**Kick-off memo: driverless straddle stacker for utility stores**

A joint purchasing body for electricity and water utilities will tender for driverless straddle stackers. Its stores hold transformers and valves that are too heavy for the present trucks, and night shifts are hard to staff. We plan for 120 trucks a year.

**Load and stores**
- Carry 4,000 kg with its centre 500 mm from the fork face.
- Pallets are 1,200 x 1,200 mm with 100 mm openings, loaded up to 1,900 mm high.
- Set loads on shelves 2,700 mm high, where pallets stand up to 40 mm off centre.
- Shelf bays are 1,900 mm between posts and open for 400 mm above the floor.
- Aisles are 3,200 mm wide, doors 2,750 mm high and ramps 4 %. The stores are dry.
- The truck may weigh 3,800 kg at most, the limit of the buyer's transfer lorry.

**Duty**
- Travel at 6 km/h and lift the full load at 0.15 m/s.
- Work five hours between charges, with 20 full lifts and 2 km of travel an hour.
- The tender fixes a 48 V supply and 20.6 kW of installed motor power. Existing charging points give 200 A through contacts about 80 mm above the floor.

**Rules**
- People walk in the same aisles, so ISO 3691-4 applies. Nothing may be laid in the floor for guidance.
- Forks must fit ISO 2328 class 3A, as the buyer tenders spare forks separately.

**Money and means**
The lowest compliant bid wins. Build cost must stay under 70,000 euros.

We have a general truck works: machining, plate and tube work, welding, paint and assembly. Regular suppliers cover castings, forgings, plastics and rubber moulding, gears, hydraulics, heat treatment and electronics.

**Design reasoning**

Positions are measured from the front of the bulkhead, the upright plate between mast and machinery. The truck is estimated at 3,400 kg, so it weighs 7,400 kg laden.

## Keeping 4,000 kg between the wheels

1. **The load axle stands 1,070 mm ahead of the bulkhead.** The load's centre is at 1,041 mm, just inside the wheelbase. Legs 300 mm shorter would leave it 271 mm outside. A 0.1 g stop with the load's centre 3.6 m up would then give 4,000 x (0.271 + 0.36) = 2,520 kg m, against about 3,400 x 0.52 = 1,770 kg m from the truck. It would tip. As drawn, 4,000 x (0.36 - 0.029) = 1,324 kg m meets about 3,400 x 0.82 = 2,790 kg m, so it stands.

2. **One wheel per leg is enough.** The wheelbase is 1,360 mm, so the load axle takes 4,000 x 1,331 / 1,360 = 3,915 kg. With the load 50 mm to one side on a 1,450 mm track, one wheel gets 2,095 kg. Even with a quarter of the truck added, it bears 2,945 kg, or 29 kN. The 310 x 120 tyre is rated for 3,200 kg.

3. **The legs are 180 mm box section with a 12 mm wall, in S355.** Their width holds the tyre, two 20 mm cheeks and 10 mm on each side. At the floor plate, 29 kN x 725 mm gives about 50 MPa.

## Turning in the aisle

4. **One driven wheel steers 90° each way.** The truck then turns about the middle of its load axle. Two wheels on a turntable, steered by their speed difference, would also do this, but need a second traction motor, gearbox and inverter in place of the smaller steering drive, which costs more.
   - Traction: a 4 % ramp and 2 % rolling drag need 7,400 x 9.81 x 0.06 x 0.1715 = 747 N m. The 8 kW motor and 24:1 gearbox give 870 N m, and the gearbox is rated for 2,000 N m.
   - Steering: about 21 kN on the wheel x 0.5 friction x 35 mm = 368 N m. The gearmotor gives 430 N m through an 18-tooth pinion and a 90-tooth ring.
   - A four-point slewing bearing carries the drive unit. The spring-applied brake gives 60 x 24 / 0.1715 = 8.4 kN at the tyre.

## Reaching the shelf and passing the door

5. **The mast has two stages.** A single stage would need rails about 3.5 m high. Three stages would be lower, but add a pair of rails that the 2,750 mm door doesn't require. A 1,500 mm stroke, doubled by chains, raises the forks 3,000 mm.

6. **Two 65 mm cylinders stand behind the rails,** which leaves the middle free for carriage and chains. Load, carriage and inner mast need about 92 kN; the pair gives 106 kN at 16 MPa. Each 50 mm rod buckles at about 236 kN over 1,625 mm and carries 53 kN.

7. **All four rails use one S355 channel, 190 mm deep.** The inner rails get a welded lip for the top roller. This saves buying a second rolled profile. At full lift the mast rollers are 435 mm apart and bear about 45 kN each. The moment of 20 kN m per rail gives 72 MPa.

8. **A 50 mm head joins rods, rails and sheaves.** Inward of the sheaves, 46 kN x 155 mm on a 147 x 50 mm section gives 116 MPa. The rods push behind the rails, so three long M12 bolts hold each rail at the rear.

9. **Two steel castings tie the outer rails' tops and anchor the chains.** They curve round the cylinders, where a plate box would need many short seams. Sand patterns suit 120 pairs a year.

10. **The mast hangs on trunnions 1,012 mm up and is bolted at its foot.** The load's moment becomes 39.2 kN x 796 / 637 = 49 kN between these levels. The mast can be built separately and craned in.

## Placing a pallet that is off centre

11. **The forks tilt 2° forward and 4° back.** A 4 % ramp slopes 2.3°, so the load can still lean back. It needs about 29 kN m; two 70 mm cylinders, 330 mm below the pivot, give 40 kN m. They are single-acting, as the load brings them back.

12. **The fork frame shifts 50 mm each way on bronze pads.** The pads bear about 190 kN in all, so friction of 0.12 asks for 23 kN. The cylinder gives 38.5 kN. Shims under the two back pads take up weld scatter.

## Sharing 48 V and 20.6 kW

13. **The motors are 12 kW for the pump, 8 kW for traction and 0.6 kW for steering.** At 40 L/min the rods rise at 100 mm/s and the forks at 200 mm/s. The inverters are set to draw 480 A at most, so the truck travels slower while it lifts.

14. **The battery is lithium iron phosphate, 404 Ah and 260 kg.** Lead-acid of equal energy weighs about 700 kg and would bring the truck to 3,840 kg. The battery lies across the body, above the motors.

## Seeing and stopping

15. **The navigation lidar stands on a boom fixed to the outer mast,** so its scan height stays constant. Two floor scanners, an obstacle scanner, rubber edges and stop buttons reach a two-channel safety controller. It drops contactor, brake and valve supply.

16. **Hoses to the lift cylinders don't move.** Three carriage hoses and a sensor cable run over pulleys beside the chain sheaves. Spiral cords follow the forks. The hood's leads end in two sockets.

## Making 120 a year

- Frame, mast cheeks, ribs and brackets: laser-cut S355 or S235, folded or rolled where needed, with no stamping dies. Paint is enough in dry stores.
- Rails, legs and bars: sawn stock, drilled in jigs.
- Axle, pivot and sheave-pin seats: reamed in line after welding.
- Pins, hubs, glands and pistons: turned. Ring gear and pinion: hobbed and hardened.
- Hood: vacuum-formed ABS, as an injection mould this large can't be repaid at this volume.
- Bought: forks, BL844 chains, bearings, seals, tyres, motors, gearbox, valves, battery, inverters and sensors.

## Assembly and service

1. Weld, ream and paint the frame; fit the load wheels.
2. Build the carriage with cradle and forks, and shim the back pads.
3. Join both mast stages, carriage, cylinders, head and chains.
4. Fit the front floor scanner, then crane the mast in; fit trunnion caps and foot bolts.
5. Raise the drive unit from below; fit the heat plate with its inverters and the valve block, then steering motor, traction motor and brake.
6. Fit pump, tank, shelf, battery and controllers. A slot in the shelf lets the brake out with the battery in place.
7. Fit boom, sensors and hood; bleed, calibrate and test.

## Check against the brief

- 4,000 kg at 500 mm: the sums above hold for a still load. Fatigue of the welds on head, rail lips and cradle under 20 full lifts an hour isn't shown and must be worked out before release; proof load to be tested.
- Pallets: met. Fork blades end 75 mm above the floor, and the axle flanges leave 27 mm beside a centred pallet. Docking accuracy is to be tested.
- Loads 1,900 mm high: met; with the forks 300 mm up they stay below the lidar's window at 2,420 mm.
- Shelf at 2,700 mm: met, with fork tops at 3,075 mm. Off centre by 40 mm: met, with 50 mm.
- Bay: met, 1,690 mm over the rubber edges and 331 mm over the wheel covers.
- Aisle: met, 1,755 + 900 + 200 mm margin = 2,855 mm.
- Door: met, 2,476 mm lowered.
- Mass: 3,400 kg estimated, to be weighed.
- Speed: at 6 km/h the motor turns at about 2,230 rpm, above its rated 2,000; to be tested. Ramp: met. Lift: met, 0.2 m/s.
- Supply: met, 48 V and 20.6 kW. Charging contacts: met, centred 81 mm up and rated 200 A.
- Five hours: about 13 kWh against 15.5 kWh usable; to be tested.
- ISO 3691-4: not yet met, for the gap beside the legs named below; the rest is to be tested. A laden stop from 6 km/h takes about 1.2 m on the level and, with 8.4 - 2.9 = 5.5 kN left, 1.9 m down a 4 % ramp, plus the reaction time. Forks first, braking also takes weight off the one braked wheel, so its grip must be worked out before the scanners' fields are set.
- No floor guidance: met. Standard forks: met, though spare forks need tip sensors too. Dry stores: met with paint.
- Build cost: not costed; a priced parts list must show it under 70,000 euros before the bid. One drive wheel, two mast stages, one rail section and the formed hood serve it.

Weak spots still open: the rollers press unhardened rail tracks at about 765 MPa, while S355 begins to yield under a roller at about 1.8 x 355 = 640 MPa. Wear must be tested, and the rails need harder tracks unless a sum shows that they settle. The raised mast hides part of the lidar's view, so navigation with the mast up must be tested. With forks below 300 mm, the truck may only creep forks first.

Not accepted: the backrest passes the legs with 8 mm at full side shift, and a centred pallet with (1,270 - 1,200) / 2 = 35 mm, so either can shear a hand that rests on a leg. The controller therefore lowers or shifts the forks between the legs only while safety scanners, which see people beside and in front of the legs, find nobody within reach. The model doesn't have these scanners yet, and the truck can't be released without them. Their places and fields have still to be worked out: they must see past wheel covers and load, fit a shelf bay that leaves 400 - 331 = 69 mm above the covers and (1,900 - 1,690) / 2 = 105 mm beside each leg, and tell the bay's posts from people.

design.py (build123d, millimetres) builds the pieces and their assembly, and ends with product, the parts list, where each made piece names the folder of its shop programs. Part 1 of 5:

FILE: design.py
"""Driverless straddle stacker, 4,000 kg. x runs from the forks to the hood and is 0 at the bulkhead's front; the near side is -y."""
import functools
import math
from itertools import accumulate

from build123d import *


X, Y, Z = Vector(1, 0, 0), Vector(0, 1, 0), Vector(0, 0, 1)
SIDES = (-1, 1)  # near, far
ON_BASE = (Align.CENTER, Align.CENTER, Align.MIN)
PITCH = {3: 0.5, 4: 0.7, 5: 0.8, 6: 1, 8: 1.25, 10: 1.5, 12: 1.75, 16: 2, 20: 2.5}  # ISO metric coarse
CLEAR = {3: 3.4, 4: 4.5, 5: 5.5, 6: 6.6, 8: 9, 10: 11, 12: 13.5, 16: 17.5, 20: 22}  # ISO 273 medium
FLATS = {3: 5.5, 5: 8, 6: 10, 8: 13, 10: 16, 12: 18, 16: 24, 20: 30}
NUT_H = {5: 4.7, 6: 5.2, 8: 6.8, 10: 8.4, 20: 18}
EDGE_BREAK = 0.3  # the chamfer on cut edges that a hand meets, which are drawn square

# Body
BODY_HALF, SIDE_T, BULKHEAD_T, BULKHEAD_TOP = 635, 15, 20, 1392
BAY_HALF = BODY_HALF - SIDE_T
BASE_Z, DRIVE_OPENING_R = (50, 75), 222
SIDE_EDGE = [(0, 1295), (259, 1250, 57), (342, 780), (379, 450), (392, 135)]  # the seam between side plate and hood
LOUVRE_AT, LOUVRE_PITCH, LOUVRE_LONG, LOUVRE_GROWS, LOUVRE_WIDE, LOUVRE_SLOPE, LOUVRES = (65, 780), 41, 140, 8, 18, 0.32, 6
SKIRT_BACK, SKIRT_R, SKIRT_T, SKIRT_Z = 620, 1600, 10, (45, 135)
SKIRT_AXIS = SKIRT_BACK - SKIRT_R
SKIRT_END = math.degrees(math.asin(BAY_HALF / SKIRT_R))
CONTACT_ANGLE, CONTACT_Z, CONTACT_HALF, CONTACT_SCREWS, GUARD_T = 8.5, 76, 75, 62, 6
SCANNER_X, FRONT_SCANNER_X, SCANNER_SCREWS = 578, -100, 38
SILL_R, SILL_T = (1570, 1608), 4
EDGE_LEAD_ANGLE = 15.5  # where the safety edges' leads pass the skirt
TAB_T, TAB_HOLE, TAB_HEIGHTS, SEAM = 8, 23, (1140, 200), 3

# Legs
LEG, LEG_WALL, LEG_R, LEG_X, LEG_Z = 180, 12, 24, (-890, 290), (65, 245)
LEG_Y = BODY_HALF + LEG / 2
TIP_X, CHEEK_T, CHEEK_TOP, NOSE_T = -1260, 20, 255, 15
COVER_RISE, COVER_T = 72, 4
COVER_X, COVER_HALF = (TIP_X + LEG_X[0]) / 2, (LEG_X[0] - TIP_X) / 2 - 2
COVER_R = (COVER_HALF ** 2 + COVER_RISE ** 2) / (2 * COVER_RISE)
HEEL_R, HEEL_T, HEEL_TOP, HEEL_SLOPE = 205, 5, 240, 27
HEEL_Y = BODY_HALF + LEG - HEEL_R
HEEL_TURN = math.degrees(math.acos((BODY_HALF - HEEL_Y) / (HEEL_R - HEEL_T)))
EDGE_Z, EDGE_H, EDGE_DEEP, EDGE_TAIL, EDGE_RAIL_T, EDGE_RAIL_H = 86, 30, 25, 285, 5, 40  # the rubber safety edge and the flat bar that backs it
EDGE_TURN = math.degrees(math.atan2(LEG_X[1] - SKIRT_AXIS, HEEL_Y) + math.acos((SKIRT_R - HEEL_R) / math.hypot(LEG_X[1] - SKIRT_AXIS, HEEL_Y)))  # to the tangent of heel and skirt
AXLE_X, LOAD_WHEEL_D, LOAD_WHEEL_W, LOAD_SEAT = -1070, 310, 120, 250
TYRE_PRESS = 0.5  # how far a wheel is over its tyre's bore as sold
AXLE_D, AXLE_TIP_D, AXLE_FLANGE, AXLE_SCREWS = 50, 30, (100, 8), 38
WHEEL_BEARING = (AXLE_D, 110, 27)  # 6310
FLOOR_X, FLOOR_Z = -345, (90, 115)
RIB_T, RIB_X, RIB_TOE, RIB_HEAD = 25, (-262.5, -12.5), (745, 275), 480
GUSSET_T, GUSSET_SCREW_Y, GUSSET_SCREW_X = 4, 775, 90
GUSSET_X = sum(RIB_X) / 2

RAIL_DEEP, RAIL_WIDE, RAIL_WALL = 190, 66, 22
OUTER_X, OUTER_Y, OUTER_Z = -245, 395, (FLOOR_Z[1], 2200)  # middle in x, back in y, ends
INNER_X, INNER_Y, INNER_Z = -270, 327, (125, 2215)
OUTER_REAR, INNER_REAR = OUTER_X + RAIL_DEEP / 2, INNER_X + RAIL_DEEP / 2
FLOOR_TOOLING = [(OUTER_X, s * (OUTER_Y - RAIL_WALL / 2), FLOOR_Z[0]) for s in SIDES]  # the floor plate's tooling holes, which the rails cover
LIP_WIDE, LIP_FROM, LIP_BEVELS = 42, 310, (4, 14)
STROKE = 1500
MAST_CHEEK_T, MAST_CHEEK_X, TRUNNION_Z, TRUNNION_D, CAP_H, CAP_BOLTS = 25, -330, 1012, 70, 58, 58
TRUNNION_WELD, TRUNNION_PLAY = 10, 3  # room beside the cheek: for the fillet weld, and for the frame's tolerance
MAST_CHEEK_Y = OUTER_Y + TRUNNION_WELD + MAST_CHEEK_T / 2
MAST_CHEEK_OUT = MAST_CHEEK_Y + MAST_CHEEK_T / 2
FOOT_TIE_Z, FOOT_BOLT_Y = (350, 400), (-200, -80, 80, 200)
BAND_Z, BAND_FACE = (1440, 1490), -53
BAND = [(-275, OUTER_Y), (-275, 420, 15), (-190, 425, 100), (-130, 445, 100), (-15, 445, 70)]
TOP_BAR_X, TOP_BAR_Z, TOP_BAR_HALF = (-30, 30), (2145, 2215), 250
INNER_TIE_T, INNER_TIE_Z, INNER_TIE_H = 20, (135, 1880), 160
HEAD_T, HEAD_CORNER = 50, 30
FLANGE_X, WEB_Y = (RAIL_DEEP - RAIL_WALL) / 2, -RAIL_WALL / 2  # from the middle of a rail's back
FRONT_BOLT, REAR_BOLTS = (-FLANGE_X, -39), [(FLANGE_X, -33), (58, WEB_Y), (30, WEB_Y)]  # the rods lift the head behind the rails, so three bolts hold it there: grade 10.9, at 120 N m
HEAD_THREAD, REAR_BOLT_FREE = 30, 50  # the rear bolts stand free in the rail above their threads, so that they stretch as the head bends
STUB_SPIGOT, STUB_COLLAR, STUB_D, ROLLER_W = 24, (70, 8), 50, 34
ROLLER_D, ROLLER_RIM = RAIL_DEEP - 2 * RAIL_WALL - 0.4, (-5.5, 36.5)
FOOT_ROLLER_Z, TOP_ROLLER_Z, CARRIAGE_ROLLER_Z, RAIL_NOTCH_Z, RAIL_NOTCH_R = 195, 2130, (205, 630), 2060, 10
# The cast top tie: x, y, heading, width, foot and top of each section of its arms; z, x0, x1, y0, y1 of each section of its post
UPPER_ARM = [(-314, 401, 0, 28, 2140, 2164), (-250, 404, 5, 38, 2140, 2184), (-182, 410, 9, 52, 2142, 2212), (-112, 424, 0, 42, 2145, 2215), (-52, 418, -25, 52, 2145, 2215), (-12, 380, -65, 64, 2145, 2215), (0, 318, -90, 59, 2145, 2215), (0, TOP_BAR_HALF, -90, 59, 2145, 2215)]
LOWER_ARM = [(-268, 401, 0, 22, 1716, 1762), (-190, 409, 7, 38, 1744, 1808), (-112, 422, 0, 38, 1782, 1852), (-48, 413, -30, 52, 1806, 1898), (-9, 366, -80, 66, 1814, 1914), (-18, 296, -112, 68, 1836, 1908), (-58, 242, -132, 58, 1850, 1900), (-98, 202, -135, 50, 1852, 1898)]
POST = [(1865, -38, 19, 300, 398), (1920, -42, 20, 296, 398), (1975, -36, 21, 306, 382), (2040, -34, 22, 308, 378), (2105, -34, 22, 305, 380), (2175, -27, 21, 292, 390)]
PAD = [(-306, 2151), (-304, 2030, 30), (-215, 2030, 80), (-156, 2105, 40), (-156, 2166)]
HORN_D, HORN_Z = 68, (1845, 1905)

# Lift cylinders and chains
CYL_X, CYL_Y, CYL_D, BORE, ROD_D = -103, 355, 80, 65, 50
CYL_BASE_H, CYL_PILOT, PISTON_H, COLLAR_D, COLLAR_H, COLLAR_SOCKET = 50, (24, 8), 50, 92, 60, 15
GLAND_THREAD, GLAND_PILOT, GLAND_FLANGE, BREATHER_Z = 72, 74, 10, 21
BARREL_Z = (FOOT_TIE_Z[1] + CYL_BASE_H, 2035)
COLLAR_Z = BARREL_Z[1] - COLLAR_SOCKET
PISTON_Z = BARREL_Z[0] + 10
GLAND_Z = PISTON_Z + PISTON_H + STROKE
GLAND_SEAT = COLLAR_Z + COLLAR_H - GLAND_Z
PORT_D, PORT_PITCH, PORT_Z, PORT_FACE, PORT_FLAT = 16, 1.5, 33, 37.5, 28  # oil ports to ISO 9974-1, M16 x 1.5
SEAL_H, SEAL_WALL, SEAL_LIP = 7, 5, 0.45
PISTON_PLAY, GUIDE_AT, SEAL_AT, GUIDE_H, GUIDE_WALL = 0.7, 5, 21, 9.7, 1.5  # a piston rides on its guide ring
ROD_BUSH, WIPER = (ROD_D, 55, 30), (ROD_D, 60, 7)  # ISO 3547 and ISO 6195
STRAP_Z, STRAP_H, STRAP_T, STRAP_BOLT_X, STRAP_BOLTS, STRAP_PLATE_T = 1672, 66, 4, -134, 16, 10
SADDLE_T, SADDLE_FACE, SADDLE_Y, DRAW_BOLT_Y, DRAW_GAP = 16, -23, (-75, 13), -62, 1  # from the barrel's axis
CHAIN_Y, CHAIN_R, CHAIN_H, CHAIN_W, SHEAVE_X, SHEAVE_Z, SHEAVE_W = 200, 85, 24, 40, -185, 2108, 58  # leaf chain BL844
SHEAVE_BEARING, SHIM_T, SHIM_PLAY, LUG_T, LUG_R = (40, 110, 27), 2, 0.5, 25, 37  # 6408
SHEAVE_SEAT = SHEAVE_BEARING[1] - 0.04
LUG_OFF = SHEAVE_W / 2 + SHIM_T + SHIM_PLAY + LUG_T / 2
PULLEY_Y, PULLEY_W, HOSE_D, HOSE_OFF = 121, 44, 12, 10
HOSE_CLAMP, CLAMP_COVER = (27, 36, 30), 3  # twin clamp to DIN 3015-3, group 1

# Carriage, tilt cradle and fork frame
PLATE_T, PLATE_Y, PLATE_X, PLATE_Z = 25, 246.5, (-320, -226), (130, 950)
CARRIAGE_BAR_Z = (855, 915)
PLATE_IN, TILT_PLATE_X = PLATE_Y - PLATE_T / 2, PLATE_X[0] + 5
PIVOT_X, PIVOT_Z, PIVOT_D, PIVOT_EYE, PIVOT_SHIM, PIVOT_GROOVE = -330, 540, 45, 40, 3.5, (41, 9)
PIVOT_BUSH = (PIVOT_D, 50, PLATE_T)  # ISO 3547
TILT = (-2, 4)
RAM_Y, RAM_Z, RAM_D, RAM_L, POT_D, POT_X, POT_FLANGE, POT_BOLTS = 125, 210, 70, 40, 100, (-324, -182), 138, 59
TILT_GLAND, POT_VENT, POT_PORT, POT_PORT_FACE = (80, 28, 40), 44, 118, 47.5  # the gland's thread, shoulder and length; depths from the mouth
TILT_PIN_X, TILT_PIN, TILT_ROD_L, TILT_LUG_T, TILT_LUG_OFF, TILT_SLOT = -364, (30, 116), 103.5, 25, 40.5, 12
PIN_BUSH, PIN_CLIP, PIN_CLIP_AT = (TILT_PIN[0], 34, 30), (28.6, 1.5), 53.5  # ISO 3547 and DIN 471
ANCHOR_PLATE_Z = (300, 340)
CRADLE_FACE, TOP_HALF, LOW_HALF, CRADLE_TOP, CRADLE_LOW, LOW_BACK = -433, 570, 490, (377, 537), (155, 275), -398
TOP_FACE, TOP_BACK = CRADLE_FACE + 1, CRADLE_FACE + 51  # the top pads in front stand 1 clear
TOP_MID, LOW_MID = (TOP_FACE + TOP_BACK) / 2, (CRADLE_FACE + LOW_BACK) / 2
ARM_Y = PLATE_IN - PIVOT_SHIM - SHIM_PLAY - PLATE_T / 2
PAD_SIZE, PAD_Y, PAD_SCREWS, LOW_PAD, TOP_PAD_Z, BACK_PAD_Z = (240, 35, 8), 450, (-100, -40, 40, 100), (190, 175), 505, 519
PAD_WEAR, GREASE_POCKET, GREASE_WAY, NIPPLE_D, NIPPLE_PITCH = 2, (40, 10), 4.5, 10, 1  # grease nipples to DIN 71412
GALLERY_Z, PAD_SHIM = BACK_PAD_Z - 2.5, 1
SHIFT, SHIFT_AT, SHIFT_BORE, SHIFT_ROD = 50, (TOP_MID + 7, 579), 63, 30
SHIFT_BOLT_Y, SHIFT_BOLT_Z, SHIFT_LUG_T = 85, 490, 14
HOOK_W, HOOK_H, HOOK_LIP, HOOK_REACH, HOOK_ROOT, HOOK_FACE = 130, 50, 23, 40, 5, TOP_BACK + PAD_SHIM + PAD_SIZE[2] + 0.05
HOOK_CROWN = 4000  # the radius, in plan, of the upper hooks' lips
LOWER_HOOK_W, LOWER_HOOK_LIP, LOWER_HOOK_Y, LOWER_HOOK_Z, HOOK_BOLTS = 60, 24, 415, CRADLE_LOW[0] - 0.5, 15
LOWER_HOOK_END = LOW_BACK + 1 + LOWER_HOOK_LIP
HOOK_BOLT_Y = [s * LOWER_HOOK_Y + a * HOOK_BOLTS for s in SIDES for a in SIDES]
BAR_X, BAR_HALF, BAR_H, BAR_Z, BAR_LIP = (-486, -441), 565, 130, (95, 603), (21.5, 16)  # ISO 2328 class 3A, 508 high
NOTCH_Y, FORK_STOP_Y, LATCH_LIFT = (190, 290, 390, 490), 100, 10
FORK_Y, FORK_T, FORK_W, FORK_L, FORK_Z, FORK_PLAY = 290, 55, 150, 1070, 20, 1.5
FORK_TRAVEL = (FORK_STOP_Y + 8 + FORK_W / 2 - FORK_Y, BAR_HALF - FORK_W / 2 - FORK_Y)  # from the stop screw to the backrest
TIP_SENSOR, TIP_LEAD, TIP_LEAD_Z, PALLET_SWITCH_Y = (60, 20), 6, 330, 58
SPIRAL_X, SPIRAL_Y, SPIRAL_R, SPIRAL_PITCH, SPIRAL_TURNS = -420, 90, 16, 20, 8  # the tip sensors' spiral cords
HOOP_T, HOOP_FOOT, HOOP_TOP, HOOP_R, HOOP_BOLT_Z, BACK_RAIL, BACK_RAIL_Z, SLATS, SLAT_PITCH = 12, 115, 1260, 90, (165, 505, 562), 40, 778, 7, 140
STIFFENER_W, STIFFENER_Z = 36, (550, 1060)
BAR_MID = sum(BAR_X) / 2
WIRE_AT, WIRE_POST_T, WIRE_POST_TOP, WIRE_POST_BOLTS = (-330, -525), 10, 850, [(-420, 475), (-465, 475)]

# Drive and steering
STEER_X, WHEEL_D, WHEEL_W, DRIVE_SEAT, WHEEL_BOLTS, RIM_WEB = 290, 343, 140, 270, 58, (20, 40)
DECK_Z, DECK_BACK, DECK_HALF, DECK_WALL_Y, DECK_WALL_T = (440, 465), 500, 300, 285, 20
SLEW_BORE, SLEW_D, SLEW_TRACK, SLEW_H, SLEW_SUNK, SLEW_IN, SLEW_OUT = 160, 295, 227, 35, 3, 92, 135
MODULE, RING_TEETH, PINION_TEETH, RING_T, PINION_T, BACKLASH = 4, 90, 18, 25, 28, 0.3
RING_Z = DECK_Z[0] - SLEW_H - RING_T
PINION_Y, PINION_Z, PINION_BORE, KEY = -MODULE * (RING_TEETH + PINION_TEETH) / 2, RING_Z - 1.5, 25, (8, 3.3)
LAY_Y, INPUT_R, BEVEL_RATIO = 105, 24, 7.1  # the gearbox: a helical stage, then a spiral bevel stage
MOTOR_D, MOTOR_H, MOTOR_PILOT, MOTOR_BOLTS, GEARMOTOR_PILOT, GEARMOTOR_BOLTS = 220, 295, 236, 165, 70, 52
BRAKE_D, BRAKE_H, BRAKE_BOLTS = 165, 66, 72.5

# Hydraulics and electrics
PUMP_AT, PUMP_SHELF_Z, PUMP_MOUNTS, MOUNT_H, PUMP_MOTOR_H = (240, -452), (380, 390), 135, 25, 370
TANK_AT, TANK_HALF, TANK_T, LID_T, TANK_SCREWS, FILTER_AT, FILLER_AT = (295, 455), 145, 3, 6, (210, 400), (250, 420), (370, 520)
PUMP_HOSE_WAYS = [(87, -401), (75, -480)]  # suction and pressure
VALVE_AT, VALVE_BOLTS = (-215, 590), 68
CABLE_PORTS, CABLE_PORT_D = [(-545, 800), (-470, 1270), (470, 1270)], 60
MAST_PORT = (-215, 740, 150, 70)  # y, z, width and height of the hoses' way through the bulkhead
SHELF_Z, SHELF_BACK, CLEAT, CLEAT_T, SHELF_BOLTS = (850, 865), 320, 50, 10, (70, 270)
SHELF_PORTS = [(170, s * 534) for s in SIDES]
BATTERY_X, BATTERY_HALF, BATTERY_H, BATTERY_BOLT_Y = (25, 315), 460, 350, 482
HEAT_T, HEAT_Y, HEAT_Z = 10, (-115, 555), (520, 835)
HEAT_BOLTS = [(y, z) for y in (HEAT_Y[0] + 12, HEAT_Y[1] - 12) for z in (HEAT_Z[0] + 12, HEAT_Z[1] - 12)]
# Cased units: y and z of the middle, width, height and depth
PUMP_INVERTER, TRACTION_INVERTER, STEERING_INVERTER = (-5, 680, 165, 240, 80), (175, 680, 165, 240, 80), (335, 750, 120, 140, 55)
CONVERTER, CONTACTOR, FUSE = (335, 595, 120, 130, 50), (465, 630, 80, 110, 70), (470, 755, 60, 110, 35)
BRANCH_FUSES, TILT_SENSOR = (528, 705, 40, 110, 35), (0, 470, 60, 70, 24)
COMPUTER, SAFETY = (-560, 1060, 100, 240, 90), (560, 1060, 100, 240, 90)
VALVE_RELAY, CONTROL_FUSES = (-150, 1295, 45, 110, 70), (150, 1295, 60, 110, 35)
ON_BULKHEAD = (COMPUTER, SAFETY, VALVE_RELAY, CONTROL_FUSES)
ON_HEAT_PLATE = (PUMP_INVERTER, TRACTION_INVERTER, STEERING_INVERTER, CONVERTER, CONTACTOR, FUSE, BRANCH_FUSES)
BOARD_AT, BOARD_SIZE, BOARD_T, BOARD_HOLES, STANDOFF = (0, 1295), (160, 100), 1.6, (75, 45), 10
SUPPLY_PLUG, INPUT_PLUG, VALVE_PLUG, LAMP_PLUG, RELAY_PLUG = (55, -26), (0, -30), (-30, 22), (32, 22), (-70, 14)  # on the board

# Boom, sensors and lamps
BOOM_HALF, BOOM_T, BOOM_TOP, BOOM_ROOT_T, BOOM_BOLTS = 55, 6, 2245, 8, [(y, z) for y in (-88, 88) for z in (2162, 2198)]
BOOM_X = TOP_BAR_X[1] + BOOM_ROOT_T
BOOM_KNEE, BOOM_NOSE, NOSE_TILT, BOOM_FLOOR_Z = 160, 325, 20, 2140
LIDAR_X, LIDAR_TOP, LIDAR_H, LIDAR_SCREWS, LEVEL_D, LEVEL_T, LEVEL_GAP, LEVEL_SCREWS = 225, 2476, 116, 40, 156, 6, 13, 68
LEVEL_Z = LIDAR_TOP - LIDAR_H - LEVEL_T
LIDAR_POST, TUBE_WALL, POST_TOP = 60, 3, LEVEL_Z - LEVEL_GAP - LEVEL_T
SPOT_X, AERIAL_Y, SWITCH_Y, VISOR_T = 245, -70, -160, 3
LAMP_ARM_T, LAMP_ARM_Y, LAMP_X, LAMP_ARM_BOLTS = 6, 320, 150, (150, 190)
LAMP_Z = sum(TOP_BAR_Z) / 2 - 5
BEACON_X, BEACON_OUT, BEACON_Z, TURN_LAMP_Z, BRACKET_T = -212, 55, 1868, 1556, 5
REEL_BRACKET_X, REEL_BRACKET_Y, REEL_BRACKET_Z, REEL_BRACKET_T, REEL_CUT = (-326, -30), -560, (515, 635), 5, (-228, 542)
REEL_AT, REEL_SCREWS, BOX_AT = (-286, 600), [(-313, 529), (-291, 529)], (-160, -495)

# Hood and control panel
HOOD_FOOT, HOOD_TOP, HOOD_WALL = 140, 1402, 5.3
HOOD_BACK, HOOD_LEAN, HOOD_BOW = 605, 95, 1900  # rearmost x, how far the back leans in by shoulder height, radius in plan
HOOD_SHOULDER, HOOD_CORNER, HOOD_DRAFT = 200, 70, 1
SEAT_AT, SEAT_SLOPE, SEAT_HALF = (330, 1282), 40, 350  # the sloped seat of the control panel
BADGE_AT, BADGE_LEAN, BADGE_T, TAPE = (532, 1030), 12, 3, 0.08
BADGE = [(112, 60, 15), (145, 88, 15), (330, 88, 8), (303, 10, 30), (200, -55, 40), (160, -82, 20)]
LENS = [(178, 62, 4), (275, 62, 4), (258, 32, 4), (170, 24, 4)]
STOP_X, STOP_TURN = 160, 22
WASHER = (6.4, 18, 1.6)  # ISO 7093
PANEL_T, PANEL_FLOOR, PANEL_EDGE, BUTTON_HOLE = 16, 5, 10, 22.3  # IEC 60947-5-1 panel hole
PANEL, PANEL_FIELD = [(308, -135, 40), (340, 150, 25)], [(232, -98, 30), (258, 118, 30)]
PANEL_SCREWS = [(s * u, v) for s in SIDES for u, v in ((278, -103), (300, 118))]
BUTTONS, KEYS = [(u, 78) for u in (-172, -98, 0, 98, 172)], [(-172, -45), (172, -45)]
SCREEN_AT, SCREEN_STUDS = (0, -25), 70
SOCKET_EAR, SOCKET_OFF, SOCKET_SIZE, PLUG_H = 3, 44, (60, 34, 28), 35  # the hood's two connectors


# ---------------------------------------------------------------- sketches and features


def outline(plane, *corners):
    """A closed outline on the plane; a corner is (u, v), or (u, v, radius) if it is rounded."""
    with BuildSketch(plane) as sketch:
        Polygon(*[corner[:2] for corner in corners], align=None)
        for corner in corners:
            if len(corner) > 2:
                fillet(sketch.vertices().sort_by_distance((*corner[:2], 0))[0], corner[2])
    return sketch.sketch


def both_ways(half):
    """The corners of an outline that is symmetric about u = 0."""
    return [*half, *[(-u, *rest) for u, *rest in half[::-1]]]


def both_sides(half):
    """The corners of an outline that is symmetric about v = 0."""
    return [*half, *[(u, -v, *rest) for u, v, *rest in half[::-1]]]


def folded(plane, thick, *path, radius=None):
    """The section of a folded sheet: one face follows the path, and the metal lies to its left. A corner may name its own inside radius."""
    spots, radii = [Vector(*spot[:2]) for spot in path], [spot[2] if len(spot) > 2 else radius or thick for spot in path]
    ways = [(b - a).normalized() for a, b in zip(spots, spots[1:])]
    face, back = [], []
    for spot, inside, a, b in zip(spots, radii, [ways[0], *ways], [*ways, ways[-1]]):
        other, turn = spot + Z.cross(a + b) * (thick / (1 + a.dot(b))), a.cross(b).Z
        bend = [] if abs(turn) < 1e-6 else [inside + thick, inside] if turn > 0 else [inside, inside + thick]
        face.append((spot.X, spot.Y, *bend[:1]))
        back.append((other.X, other.Y, *bend[1:]))
    return outline(plane, *face, *back[::-1])


def at(spot, way=Z, across=None):
    """A place whose z axis points along way."""
    return Plane(tuple(spot), x_dir=across, z_dir=way).location


def polar(radius, count, start=0):
    return [(radius * math.cos(a), radius * math.sin(a)) for a in (math.radians(start + 360 * k / count) for k in range(count))]


def block(x, y, z, mode=Mode.ADD):
    """A box between two values on each axis."""
    with Locations((sum(x) / 2, sum(y) / 2, sum(z) / 2)):
        Box(abs(x[1] - x[0]), abs(y[1] - y[0]), abs(z[1] - z[0]), mode=mode)


def bosses(d, spots, way, length, mode=Mode.ADD):
    """Round bars that start at the spots and run along way."""
    with Locations(*[at(spot, way) for spot in spots]):
        Cylinder(d / 2, length, align=ON_BASE, mode=mode)


def holes(d, spots, way, depth):
    bosses(d, spots, way, depth, Mode.SUBTRACT)


def drilled(d, spots, way, depth):
    """Blind holes that end in the drill's point."""
    holes(d, spots, way, depth)
    with Locations(*[at(Vector(spot) + way * depth, way) for spot in spots]):
        Cone(d / 2, 0, 0.3 * d, align=ON_BASE, mode=Mode.SUBTRACT)


def tapped(size, spots, way, depth, pitch=None):
    """Blind threads; the core hole goes three pitches further."""
    pitch = pitch or PITCH[size]
    drilled(round(size - pitch + 0.01, 1), spots, way, depth + 3 * pitch)
    holes(size, spots, way, depth)


def countersunk(size, spots, way, depth, below=0):
    """Holes for ISO 10642 heads, which lie so far below the face."""
    holes(CLEAR[size], spots, way, depth)
    with Locations(*[at(spot, way) for spot in spots]):
        Cone(1.12 * size + below, size / 2, 0.62 * size + below, align=ON_BASE, mode=Mode.SUBTRACT)


def grease_gallery(spot, way, depth):
    """The core hole of a grease nipple, drilled on to that depth."""
    drilled(NIPPLE_D - NIPPLE_PITCH, [spot], way, depth)
    holes(NIPPLE_D, [spot], way, 8)


def turned(*profile):
    """Revolves the corners (diameter, z) about the z axis."""
    revolve(outline(Plane.XZ, *[(d / 2, *rest) for d, *rest in profile]), Axis.Z)


def gear_outline(teeth):
    """Involute teeth of 20 degrees, one of them on +x, with the roots that a hob leaves."""
    pitch, deep, angle, step = MODULE * teeth / 2, 1.25 * MODULE, math.radians(20), 2 * math.pi / teeth
    base, root, tip, thick = pitch * math.cos(angle), pitch - deep, pitch + MODULE, (math.pi * MODULE - BACKLASH) / 2
    involute = lambda r: math.tan(math.acos(base / r)) - math.acos(base / r)
    corner, roll = (pitch * step - thick) / 2 - deep * math.tan(angle) - 0.03 * MODULE, min(deep / math.tan(angle), 1.2 * pitch * math.sin(angle) * math.cos(angle))
    blend = [(math.hypot(root, s), step / 2 - math.atan(s / root) + (s - corner) / pitch) for s in (roll * k / 4 for k in range(5))]
    flank = [blend[-1], *[(r, thick / 2 / pitch + involute(pitch) - involute(r)) for r in (blend[-1][0] + (tip - blend[-1][0]) * k / 4 for k in range(1, 5))]]
    spot = lambda r, turn: (r * math.cos(turn), r * math.sin(turn))
    with BuildSketch() as sketch:
        with BuildLine():
            for middle in (k * step for k in range(teeth)):
                for way in SIDES:
                    Spline(*[spot(r, middle + way * half) for r, half in blend + flank[1:]])
                RadiusArc(spot(tip, middle - flank[-1][1]), spot(tip, middle + flank[-1][1]), -tip)
                RadiusArc(spot(root, middle + blend[0][1]), spot(root, middle + step - blend[0][1]), -root)
        make_face()
    return sketch.sketch


def unit_screws(unit):
    """y and z of a cased unit's screws, in two opposite corners of its foot."""
    y, z, wide, high, _ = unit
    return [(y + s * (wide / 2 - 9), z + s * (high / 2 - 8)) for s in SIDES]


# ---------------------------------------------------------------- frame


def make_bulkhead():
    with BuildPart() as plate:
        extrude(outline(Plane.YZ, *both_ways([(BAY_HALF, BASE_Z[0]), (BAY_HALF, BULKHEAD_TOP, 75)])), BULKHEAD_T)
        with BuildSketch(Plane.YZ):  # ways for hoses and cables
            with Locations(MAST_PORT[:2]):
                SlotOverall(*MAST_PORT[2:])
            with Locations(*CABLE_PORTS):
                Circle(CABLE_PORT_D / 2)
        extrude(amount=BULKHEAD_T, mode=Mode.SUBTRACT)
        inside = lambda spots: [(BULKHEAD_T, y, z) for y, z in spots]
        holes(CLEAR[16], inside((y, sum(FOOT_TIE_Z) / 2) for y in FOOT_BOLT_Y), -X, BULKHEAD_T)
        holes(8, inside([*HEAT_BOLTS, *[(VALVE_AT[0] + s * VALVE_BOLTS, VALVE_AT[1]) for s in SIDES]]), -X, BULKHEAD_T)
        tapped(6, inside(spot for unit in ON_BULKHEAD for spot in unit_screws(unit)), -X, 12)
        tapped(3, inside((BOARD_AT[0] + a * BOARD_HOLES[0], BOARD_AT[1] + b * BOARD_HOLES[1]) for a in SIDES for b in SIDES), -X, 8)
    return plate.part


def make_side_plate():
    back = LEG_X[1] + HEEL_R
    with BuildPart() as plate:
        extrude(outline(Plane.XZ, (0, BASE_Z[0]), *SIDE_EDGE, (back, SKIRT_Z[1]), (back, BASE_Z[0])), SIDE_T / 2, both=True)
        for k in range(LOUVRES):
            x, z, long = LOUVRE_AT[0], LOUVRE_AT[1] - k * LOUVRE_PITCH, LOUVRE_LONG + k * LOUVRE_GROWS
            drop, half = long * LOUVRE_SLOPE, LOUVRE_WIDE / 2
            extrude(outline(Plane.XZ, (x, z + half, 3), (x + long, z - drop + half, 3), (x + long + 4, z - drop - half, 3), (x, z - half, 3)), SIDE_T, both=True, mode=Mode.SUBTRACT)
    return plate.part


def make_base_plate():
    with BuildPart() as plate:
        with BuildSketch(Plane.XY.offset(BASE_Z[0])):
            with Locations((SKIRT_AXIS, 0)):
                Circle(SKIRT_R - SKIRT_T)
            with Locations((BULKHEAD_T, 0)):
                Rectangle(SKIRT_BACK, 2 * BAY_HALF, align=(Align.MIN, Align.CENTER), mode=Mode.INTERSECT)
            with Locations((STEER_X, 0)):
                Circle(DRIVE_OPENING_R, mode=Mode.SUBTRACT)  # the drive unit goes in from below
        extrude(amount=BASE_Z[1] - BASE_Z[0])
        tapped(5, [(SCANNER_X, s * SCANNER_SCREWS, BASE_Z[1]) for s in SIDES], -Z, 12)
    return plate.part


def edge_lead(side, radius):
    """A point on the way of a safety edge's lead through the skirt, from the skirt's axis."""
    return Vector(radius, 0, EDGE_Z).rotate(Axis.Z, side * EDGE_LEAD_ANGLE)


def skirt_blank():
    """Built round the axis that it is rolled about."""
    with BuildPart() as skirt:
        upright = lambda angle: Plane.XZ.rotated((0, 0, angle))
        revolve(outline(upright(-SKIRT_END), (SKIRT_R - SKIRT_T, SKIRT_Z[0]), (SKIRT_R, SKIRT_Z[0]), (SKIRT_R, SKIRT_Z[1]), (SKIRT_R - SKIRT_T, SKIRT_Z[1])), Axis.Z, 2 * SKIRT_END)
        for start, sweep, low, high in ((-12, 24, 108, 140), (-1.7, 3.4, BASE_Z[1], 140), (-9, 13, 40, 58)):  # scanner's slot, its notch, relief over the floor
            revolve(outline(upright(start), (SKIRT_R - 20, low), (SKIRT_R + 10, low), (SKIRT_R + 10, high), (SKIRT_R - 20, high)), Axis.Z, sweep, mode=Mode.SUBTRACT)
    return skirt.part


def make_skirt():
    with BuildPart() as skirt:
        add(skirt_blank())
        for s in SIDES:
            holes(12, [edge_lead(s, SKIRT_R + 1)], edge_lead(s, 0) - edge_lead(s, 1), SKIRT_T + 2)  # M12 x 1.5 for a cable gland
    return skirt.part


def make_sill():
    """Lies on the skirt under the hood's foot, and roofs the scanner's slot; built round the skirt's axis."""
    with BuildPart() as sill:
        with BuildSketch():
            Circle(SILL_R[1])
            Circle(SILL_R[0], mode=Mode.SUBTRACT)
            Rectangle(2 * SILL_R[1], 2 * (BAY_HALF - SEAM), align=(Align.MIN, Align.CENTER), mode=Mode.INTERSECT)
        extrude(amount=SILL_T)
    return sill.part


def edge_line(out):
    """The corner at the far heel and the end beside the skirt, of a line that runs so far outside leg, heel and skirt."""
    r = HEEL_R + out
    end = Vector(LEG_X[1], HEEL_Y) + Vector(EDGE_TAIL, r).rotate(Axis.Z, -EDGE_TURN)
    return [(LEG_X[1] + r * math.tan(math.radians(EDGE_TURN / 2)), HEEL_Y + r, r), (end.X, end.Y)]


def make_edge_rail():
    """The far one: it backs the safety edge over the leg's round corner, and from heel to skirt."""
    side, inward = BODY_HALF + LEG, (-Y).rotate(Axis.Z, -EDGE_TURN)
    with BuildPart() as rail:
        extrude(outline(Plane.XY, (TIP_X, side), *edge_line(0), *edge_line(EDGE_RAIL_T)[::-1], (TIP_X, side + EDGE_RAIL_T)), EDGE_RAIL_H / 2, both=True)
        holes(CLEAR[8], [edge_lead(1, SKIRT_R + 10) + Vector(SKIRT_AXIS, 0, -EDGE_Z)], inward, 12)  # for the edge's lead
    return rail.part


def make_contact_guard():
    half = CONTACT_HALF + 9 + GUARD_T
    with BuildPart() as guard:
        extrude(folded(Plane.XY, GUARD_T, (58, half), (0, half), (0, -half), (58, -half), radius=8), 30, both=True)
        holes(6, [(GUARD_T, s * CONTACT_SCREWS, 0) for s in SIDES], -X, GUARD_T)
    return guard.part


def make_hood_tab():
    with BuildPart() as tab:
        extrude(outline(Plane.XZ, (0, -20), (TAB_HOLE + 13, -20, 8), (TAB_HOLE + 13, 20, 8), (0, 20)), TAB_T / 2, both=True)
        holes(6, [(TAB_HOLE, -TAB_T / 2, 0)], Y, TAB_T)
    return tab.part


def make_far_leg():
    with BuildPart() as leg:
        with BuildSketch(Plane.YZ.offset(LEG_X[0])):
            RectangleRounded(LEG, LEG, LEG_R)
            RectangleRounded(LEG - 2 * LEG_WALL, LEG - 2 * LEG_WALL, LEG_R - LEG_WALL, mode=Mode.SUBTRACT)
        extrude(amount=LEG_X[1] - LEG_X[0])
        holes(8, [(GUSSET_X + s * GUSSET_SCREW_X, GUSSET_SCREW_Y - LEG_Y, LEG / 2) for s in SIDES], -Z, LEG_WALL)
    return leg.part


def make_near_leg():
    with BuildPart() as leg:
        add(mirror(make_far_leg(), Plane.XZ, mode=Mode.PRIVATE))
    return leg.part


def make_outer_cheek():
    with BuildPart() as cheek:
        block((TIP_X - AXLE_X, LEG_X[0] - AXLE_X), (-CHEEK_T / 2, CHEEK_T / 2), (LEG_Z[0] - LOAD_WHEEL_D / 2, CHEEK_TOP - LOAD_WHEEL_D / 2))
        holes(AXLE_TIP_D, [(0, -CHEEK_T / 2, 0)], Y, CHEEK_T)
    return cheek.part


def make_inner_cheek():
    with BuildPart() as cheek:
        add(make_outer_cheek())
        holes(AXLE_D, [(0, -CHEEK_T / 2, 0)], Y, CHEEK_T)
        holes(8, [(s * AXLE_SCREWS, -CHEEK_T / 2, 0) for s in SIDES], Y, CHEEK_T)
    return cheek.part


def make_nose_plate():
    with BuildPart() as nose:
        block((0, NOSE_T), (CHEEK_T - LEG / 2, LEG / 2 - CHEEK_T), (0, CHEEK_TOP - LEG_Z[0]))
    return nose.part


def make_wheel_cover():
    half = math.degrees(math.asin(COVER_HALF / COVER_R))
    with BuildPart() as cover:
        section = outline(Plane.YZ.rotated((0, -half, 0)), (-LEG / 2, COVER_R), (LEG / 2, COVER_R), (LEG / 2, COVER_R + COVER_T), (-LEG / 2, COVER_R + COVER_T))
        revolve(section, Axis.Y, 2 * half)
    return cover.part


def make_cover_side():
    with BuildPart() as side:
        with BuildSketch(Plane.XZ):
            with BuildLine():
                ThreePointArc((-COVER_HALF, 0), (0, COVER_RISE), (COVER_HALF, 0))
                Line((COVER_HALF, 0), (-COVER_HALF, 0))
            make_face()
        extrude(amount=COVER_T / 2, both=True)
    return side.part


def make_far_heel_skin():
    """Built round the axis that it is rolled about; its top edge falls with the cap."""
    upright = lambda angle: Plane.XZ.rotated((0, 0, 90 - angle))
    top = lambda angle: HEEL_TOP - HEEL_R * math.sin(math.radians(angle)) * math.tan(math.radians(HEEL_SLOPE))
    with BuildPart() as skin:
        revolve(outline(upright(HEEL_TURN), (HEEL_R - HEEL_T, LEG_Z[0]), (HEEL_R, LEG_Z[0]), (HEEL_R, LEG_Z[1]), (HEEL_R - HEEL_T, LEG_Z[1])), Axis.Z, HEEL_TURN)
        loft([outline(upright(a), (HEEL_R - 20, top(a)), (HEEL_R + 15, top(a)), (HEEL_R + 15, 300), (HEEL_R - 20, 300)) for a in range(-6, 91, 8)], mode=Mode.SUBTRACT)
    return skin.part


def make_near_heel_skin():
    with BuildPart() as skin:
        add(mirror(make_far_heel_skin(), Plane.XZ, mode=Mode.PRIVATE))
    return skin.part


def make_heel_cap():
    with BuildPart() as cap:
        with BuildSketch():
            Ellipse(HEEL_R / math.cos(math.radians(HEEL_SLOPE)), HEEL_R)
            with Locations((0, BODY_HALF - HEEL_Y)):
                Rectangle(2 * HEEL_R, HEEL_R, align=Align.MIN, mode=Mode.INTERSECT)
        extrude(amount=HEEL_T / 2, both=True)
    return cap.part


def make_floor_plate():
    with BuildPart() as plate:
        block((FLOOR_X, 0), (-BODY_HALF, BODY_HALF), FLOOR_Z)
        tapped(5, [(FRONT_SCANNER_X, s * SCANNER_SCREWS, FLOOR_Z[1]) for s in SIDES], -Z, 12)
        holes(CLEAR[6], FLOOR_TOOLING, Z, FLOOR_Z[1] - FLOOR_Z[0])
    return plate.part


def make_mast_cheek():
    """Built round the trunnion's axis."""
    with BuildPart() as cheek:
        block((MAST_CHEEK_X - OUTER_X, -OUTER_X), (-MAST_CHEEK_T / 2, MAST_CHEEK_T / 2), (FLOOR_Z[1] - TRUNNION_Z, 0))
        holes(TRUNNION_D + 0.4, [(0, -MAST_CHEEK_T / 2, 0)], Y, MAST_CHEEK_T)
        tapped(12, [(s * CAP_BOLTS, 0, 0) for s in SIDES], -Z, 26)
    return cheek.part


def make_trunnion_cap():
    with BuildPart() as cap:
        extrude(outline(Plane.XZ, *both_ways([(78, 0), (78, CAP_H, 5)])), MAST_CHEEK_T / 2, both=True)
        holes(TRUNNION_D + 0.4, [(0, -MAST_CHEEK_T / 2, 0)], Y, MAST_CHEEK_T)
        holes(CLEAR[12], [(s * CAP_BOLTS, 0, CAP_H) for s in SIDES], -Z, CAP_H)
    return cap.part


def make_gusset_rib():
    with BuildPart() as rib:
        corners = [(MAST_CHEEK_OUT, FLOOR_Z[1]), (BODY_HALF, FLOOR_Z[1]), (BODY_HALF, LEG_Z[1]), (RIB_TOE[0], LEG_Z[1]), RIB_TOE, (MAST_CHEEK_OUT, RIB_HEAD)]
        extrude(outline(Plane.YZ, *corners), RIB_T / 2, both=True)
    return rib.part


def make_gusset_cover():
    with BuildPart() as cover:
        path = [(MAST_CHEEK_OUT + 2, RIB_HEAD - 8), (RIB_TOE[0], RIB_TOE[1] - 4), (RIB_TOE[0], LEG_Z[1]), (GUSSET_SCREW_Y + 14, LEG_Z[1])]
        extrude(folded(Plane.YZ, GUSSET_T, *path), (RIB_X[1] - RIB_X[0] - RIB_T) / 2 - 6, both=True)
        holes(CLEAR[8], [(s * GUSSET_SCREW_X, GUSSET_SCREW_Y, LEG_Z[1]) for s in SIDES], Z, GUSSET_T)
    return cover.part


def make_reel_bracket():
    """Its outer wall is cut away round the reel, down to a tongue."""
    (front, back), (low, top) = REEL_BRACKET_X, REEL_BRACKET_Z
    with BuildPart() as bracket:
        section = folded(Plane.YZ.offset(front), REEL_BRACKET_T, (-MAST_CHEEK_OUT, top - 50), (-MAST_CHEEK_OUT, top), (REEL_BRACKET_Y, top), (REEL_BRACKET_Y, low), radius=6)
        extrude(section, back - front)
        extrude(outline(Plane.XZ, (front, REEL_CUT[1]), (*REEL_CUT, 40), (REEL_CUT[0], top), (front, top)), -REEL_BRACKET_Y, dir=-Y, mode=Mode.SUBTRACT)
        holes(CLEAR[6], [(x, REEL_BRACKET_Y, z) for x, z in REEL_SCREWS], Y, REEL_BRACKET_T)
        holes(5, [(BOX_AT[0] + s * 55, BOX_AT[1], top) for s in SIDES], -Z, REEL_BRACKET_T)
    return bracket.part


def make_deck_wall():
    with BuildPart() as wall:
        extrude(outline(Plane.XZ, (BULKHEAD_T, BASE_Z[1]), (DECK_BACK + 30, BASE_Z[1]), (DECK_BACK - 10, DECK_Z[0]), (BULKHEAD_T, DECK_Z[0])), DECK_WALL_T / 2, both=True)
    return wall.part


def make_deck():
    """Built round the steering axis, with its underside on z = 0."""
    thick, front, back = DECK_Z[1] - DECK_Z[0], BULKHEAD_T - STEER_X, DECK_BACK - STEER_X
    with BuildPart() as deck:
        extrude(outline(Plane.XY, *both_sides([(front, DECK_HALF), (back, DECK_HALF, 20)])), thick)
        holes(MOTOR_PILOT, [(0, 0, 0)], Z, thick)
        holes(SLEW_D, [(0, 0, 0)], Z, SLEW_SUNK)
        holes(GEARMOTOR_PILOT, [(0, PINION_Y, 0)], Z, thick)
        holes(CLEAR[10], [(x, y, 0) for x, y in polar(SLEW_OUT, 8, 22.5)], Z, thick)
        holes(10, [(x, y, 0) for x, y in polar(MOTOR_BOLTS, 4, 45)], Z, thick)
        holes(8, [(x, PINION_Y + y, 0) for x, y in polar(GEARMOTOR_BOLTS, 4, 45)], Z, thick)
        tapped(8, [(x - STEER_X, DECK_WALL_Y, thick) for x in TANK_SCREWS], -Z, 16)
    return deck.part


def make_pump_shelf():
    with BuildPart() as shelf:
        block((BULKHEAD_T, 375), (-BAY_HALF, -DECK_WALL_Y - DECK_WALL_T / 2), PUMP_SHELF_Z)
        holes(180, [(*PUMP_AT, PUMP_SHELF_Z[0])], Z, 10)
        holes(64, [(x, y, PUMP_SHELF_Z[0]) for x, y in PUMP_HOSE_WAYS], Z, 10)
        holes(10, [(PUMP_AT[0] + x, PUMP_AT[1] + y, PUMP_SHELF_Z[0]) for x, y in polar(PUMP_MOUNTS, 4, 45)], Z, 10)
    return shelf.part


def make_cleat():
    """An angle with its corner on the x axis."""
    half = (SHELF_BACK - BULKHEAD_T) / 2
    with BuildPart() as cleat:
        extrude(outline(Plane.YZ, (0, 0), (CLEAT, 0), (CLEAT, -CLEAT_T), (CLEAT_T, -CLEAT_T), (CLEAT_T, -CLEAT), (0, -CLEAT)), half, both=True)
        holes(8, [(x - BULKHEAD_T - half, 30, 0) for x in SHELF_BOLTS], -Z, CLEAT_T)
    return cleat.part


def make_battery_shelf():
    with BuildPart() as shelf:
        block((BULKHEAD_T + 2, SHELF_BACK), (2 - BAY_HALF, BAY_HALF - 2), SHELF_Z)
        holes(CLEAR[8], [(x, s * (BAY_HALF - 30), SHELF_Z[1]) for x in SHELF_BOLTS for s in SIDES], -Z, 15)
        holes(10, [(x, s * BATTERY_BOLT_Y, SHELF_Z[1]) for x in SHELF_BOLTS for s in SIDES], -Z, 15)
        holes(CABLE_PORT_D, [(x, y, SHELF_Z[1]) for x, y in SHELF_PORTS], -Z, 15)  # the harness comes up here
        with BuildSketch(Plane.XY.offset(SHELF_Z[0])):  # the brake lifts off its hub and comes out rearward with the battery in place
            with Locations((SHELF_BACK, 0)):
                SlotCenterToCenter(2 * (SHELF_BACK - STEER_X), BRAKE_D + 35)
        extrude(amount=15, mode=Mode.SUBTRACT)
    return shelf.part


def make_heat_plate():
    with BuildPart() as plate:
        extrude(outline(Plane.YZ, (HEAT_Y[0], HEAT_Z[0], 5), (HEAT_Y[1], HEAT_Z[0], 5), (HEAT_Y[1], HEAT_Z[1], 5), (HEAT_Y[0], HEAT_Z[1], 5)), HEAT_T)
        holes(CLEAR[8], [(0, y, z) for y, z in HEAT_BOLTS], X, HEAT_T)
        holes(6, [(0, y, z) for unit in ON_HEAT_PLATE for y, z in unit_screws(unit)], X, HEAT_T)
    return plate.part


def make_tank_wall():
    """Two sides of the tank, built round its middle."""
    with BuildPart() as wall:
        section = folded(Plane.XY.offset(BASE_Z[1] + TANK_T), TANK_T, (-TANK_HALF, TANK_HALF), (-TANK_HALF, -TANK_HALF), (TANK_HALF - TANK_T, -TANK_HALF))
        extrude(section, DECK_Z[1] - BASE_Z[1] - TANK_T, dir=Z)
    return wall.part


def make_tank_floor():
    with BuildPart() as floor:
        with BuildSketch():
            RectangleRounded(2 * TANK_HALF + 10, 2 * TANK_HALF + 10, 8)
        extrude(amount=TANK_T)
    return floor.part


def make_tank_lid():
    with BuildPart() as lid:
        x0, x1, y0, y1 = TANK_AT[0] - TANK_HALF - 6, TANK_AT[0] + TANK_HALF + 6, DECK_WALL_Y - 14, TANK_AT[1] + TANK_HALF + 6
        extrude(outline(Plane.XY, (x0, y0, 8), (x1, y0, 8), (x1, y1, 8), (x0, y1, 8)), LID_T)
        holes(CLEAR[8], [(x, DECK_WALL_Y, 0) for x in TANK_SCREWS], Z, LID_T)
        for (x, y), neck, circle in ((FILTER_AT, 92, 62), (FILLER_AT, 42, 33)):
            holes(neck, [(x, y, 0)], Z, LID_T)
            holes(6, [(x + s * circle, y, 0) for s in SIDES], Z, LID_T)
    return lid.part


# ---------------------------------------------------------------- wheels and steering


def make_load_wheel_hub():
    seat, wide = WHEEL_BEARING[1] - 0.04, WHEEL_BEARING[2]
    half, rim = LOAD_WHEEL_W / 2, LOAD_SEAT + TYRE_PRESS
    with BuildPart() as hub:
        turned(*both_sides([(seat - 12, half - wide), (seat, half - wide), (seat, half - 1), (seat + 2, half), (rim - 4, half), (rim, half - 4)]))
    return hub.part


def make_load_axle():
    """z = 0 is the flange's seat on the inner cheek."""
    flange, thick = AXLE_FLANGE
    d, tip, shoulder = AXLE_D - 0.03, AXLE_TIP_D - 0.04, LEG - CHEEK_T - 0.5
    with BuildPart() as axle:
        turned((0, -thick), (flange - 2, -thick), (flange, 1 - thick), (flange, 0), (d, 0), (d, shoulder - 1), (d - 2, shoulder), (tip, shoulder), (tip, LEG - 1), (tip - 2, LEG), (0, LEG))
        countersunk(8, [(s * AXLE_SCREWS, 0, -thick) for s in SIDES], Z, thick)
    return axle.part


def make_wheel_spacer():
    long = (LEG - LOAD_WHEEL_W) / 2 - CHEEK_T - 0.3
    with BuildPart() as spacer:
        turned((AXLE_D + 0.2, 0), (62, 0), (62, long), (AXLE_D + 0.2, long))
    return spacer.part


def make_drive_rim():
    half, rim, (face, back) = WHEEL_W / 2, DRIVE_SEAT + TYRE_PRESS, RIM_WEB
    with BuildPart() as wheel:
        turned((80, face), (226, face), (236, -half), (rim - 4, -half), (rim, 4 - half), (rim, half - 4), (rim - 4, half), (236, half), (230, back), (82, back), (80, back - 1))
        holes(CLEAR[12], [(x, y, face) for x, y in polar(WHEEL_BOLTS, 6)], Z, back - face)
    return wheel.part

def make_ring_gear(stock=0):
    """Its teeth are induction-hardened; the bore keeps so much stock a side for grinding."""
    with BuildPart() as gear:
        extrude(gear_outline(RING_TEETH), RING_T)
        holes(SLEW_BORE - 2 * stock, [(0, 0, 0)], Z, RING_T)
        holes(CLEAR[10], [(x, y, 0) for x, y in polar(SLEW_IN, 8)], Z, RING_T)
    return gear.part


def make_pinion():
    with BuildPart() as gear:
        extrude(gear_outline(PINION_TEETH), PINION_T)
        holes(PINION_BORE, [(0, 0, 0)], Z, PINION_T)
        block((0, PINION_BORE / 2 + KEY[1]), (-KEY[0] / 2, KEY[0] / 2), (0, PINION_T), Mode.SUBTRACT)  # keyway to DIN 6885, 8 x 7
    return gear.part


# ---------------------------------------------------------------- mast


def channel(foot):
    """A rail's section with its back on y = 0, open toward -y."""
    half = RAIL_DEEP / 2
    return outline(Plane.XY.offset(foot), *both_ways([(half, 0), (half, -RAIL_WIDE), (half - RAIL_WALL, -RAIL_WIDE), (half - RAIL_WALL, -RAIL_WALL)]))


def make_far_outer_rail():
    front = -RAIL_DEEP / 2
    with BuildPart() as rail:
        extrude(channel(OUTER_Z[0]), OUTER_Z[1] - OUTER_Z[0], dir=Z)
        notch = outline(Plane.YZ.offset(front), (-RAIL_WIDE, RAIL_NOTCH_Z), (-RAIL_WALL, RAIL_NOTCH_Z, RAIL_NOTCH_R), (-RAIL_WALL, OUTER_Z[1]), (-RAIL_WIDE, OUTER_Z[1]))
        extrude(notch, RAIL_WALL, dir=X, mode=Mode.SUBTRACT)  # room for the top roller
        holes(STUB_SPIGOT, [(0, 0, TRUNNION_Z), (INNER_X - OUTER_X, 0, TOP_ROLLER_Z)], -Y, RAIL_WALL)
    return rail.part


def make_near_outer_rail():
    with BuildPart() as rail:
        add(mirror(make_far_outer_rail(), Plane.XZ, mode=Mode.PRIVATE))
    return rail.part


def make_far_inner_rail():
    with BuildPart() as rail:
        extrude(channel(INNER_Z[0]), INNER_Z[1] - INNER_Z[0], dir=Z)
        holes(STUB_SPIGOT, [(OUTER_X - INNER_X, 0, FOOT_ROLLER_Z)], -Y, RAIL_WALL)
        front, *rear = [(x, y, INNER_Z[1]) for x, y in (FRONT_BOLT, *REAR_BOLTS)]
        tapped(12, [front], -Z, HEAD_THREAD)
        tapped(12, rear, -Z, REAR_BOLT_FREE + HEAD_THREAD)
        holes(CLEAR[12], rear, -Z, REAR_BOLT_FREE)
    return rail.part


def make_near_inner_rail():
    with BuildPart() as rail:
        add(mirror(make_far_inner_rail(), Plane.XZ, mode=Mode.PRIVATE))
    return rail.part


def make_rail_lip():
    """The top roller's track. Its edge is bevelled for a weld right through, which is dressed flush on the roller's side."""
    x, y, (front, back) = RAIL_WALL / 2, LIP_WIDE / 2, LIP_BEVELS
    with BuildPart() as lip:
        extrude(outline(Plane.XY, (front - x, -y), (x - back, -y), (x, back - y), (x, y), (-x, y), (-x, front - y)), (INNER_Z[1] - LIP_FROM) / 2, both=True)
    return lip.part


def make_roller_stub():
    collar, high = STUB_COLLAR
    spigot, journal, end = STUB_SPIGOT - 0.2, STUB_D + 0.02, high + ROLLER_W - 4
    with BuildPart() as stub:
        turned((0, -15), (spigot - 2, -15), (spigot, -14), (spigot, 0), (collar, 0), (collar, high), (journal, high), (journal, end - 1), (journal - 2, end), (0, end))
    return stub.part


def make_trunnion():
    spigot, neck = STUB_SPIGOT - 0.2, TRUNNION_WELD + MAST_CHEEK_T + TRUNNION_PLAY
    with BuildPart() as pin:
        turned((0, -15), (spigot - 2, -15), (spigot, -14), (spigot, 0), (TRUNNION_D, 0), (TRUNNION_D, neck), (85, neck), (85, neck + 7), (81, neck + 9), (0, neck + 9))
    return pin.part


def make_foot_tie():
    thick = FOOT_TIE_Z[1] - FOOT_TIE_Z[0]
    with BuildPart() as tie:
        extrude(outline(Plane.XY, *both_sides([(OUTER_REAR + 12, 250), (OUTER_REAR, OUTER_Y - RAIL_WIDE), (OUTER_REAR, OUTER_Y - 1), (-50, OUTER_Y - 1), (0, 330)])), thick)
        holes(CLEAR[12], [(CYL_X, s * CYL_Y, 0) for s in SIDES], Z, thick)
        drilled(CYL_PILOT[0], [(CYL_X, s * CYL_Y, thick) for s in SIDES], -Z, CYL_PILOT[1] + 1)
        tapped(16, [(0, y, thick / 2) for y in FOOT_BOLT_Y], -X, 35)
    return tie.part


def make_band():
    inside = CYL_Y + COLLAR_D / 2 + 3
    with BuildPart() as band:
        corners = [*BAND, (BAND[-1][0], -BAND[-1][1], BAND[-1][2]), *[(x, -y, *r) for x, y, *r in BAND[-2::-1]]]
        corners += [(OUTER_REAR, -OUTER_Y), (OUTER_REAR + 15, -inside), (BAND_FACE, -inside, 45), (BAND_FACE, inside, 45), (OUTER_REAR + 15, inside), (OUTER_REAR, OUTER_Y)]
        extrude(outline(Plane.XY, *corners), BAND_Z[1] - BAND_Z[0])
    return band.part


def make_clamp_block():
    """Brings a hose clamp from the band to the hoses; x = 0 is the clamp's seat."""
    with BuildPart() as spacer:
        block((0, BAND_FACE - SHEAVE_X - CHAIN_R - HOSE_CLAMP[0] / 2), (-20, 20), (-15, 15))
        tapped(6, [(0, 0, 0)], X, 14)
    return spacer.part


def cast_section(plane, u0, u1, v0, v1):
    """A full oval, nearly square, between those sides."""
    full = lambda t: math.copysign(abs(t) ** 0.36, t)
    turns = [math.radians(q + a) for q in range(0, 360, 90) for a in (0, 2.5, 15, 45, 75, 87.5)]
    unit = [Vector(full(round(math.cos(t), 9)), full(round(math.sin(t), 9))) for t in turns]
    steps = [0, *accumulate((b - a).length for a, b in zip(unit, unit[1:] + unit[:1]))]
    spots = [((u0 + u1 + (u1 - u0) * p.X) / 2, (v0 + v1 + (v1 - v0) * p.Y) / 2) for p in unit]
    return plane * Face(Wire([Edge.make_spline(spots, periodic=True, parameters=steps)]))


def closer(rows):
    """The rows with three more between each two, on a smooth curve, so that a loft through them doesn't swing."""
    for _ in range(2):
        padded = [[2 * a - b for a, b in zip(*rows[:2])], *rows, [2 * b - a for a, b in zip(*rows[-2:])]]
        middles = [[(9 * (b + c) - a - d) / 16 for a, b, c, d in zip(*padded[k:k + 4])] for k in range(len(rows) - 1)]
        rows = [row for pair in zip(rows, middles) for row in pair] + rows[-1:]
    return rows


def arm_section(x, y, heading, wide, foot, top):
    way = Vector(math.cos(math.radians(heading)), math.sin(math.radians(heading)))
    return cast_section(Plane((x, y, 0), x_dir=Z.cross(way), z_dir=way), -wide / 2, wide / 2, foot, top)
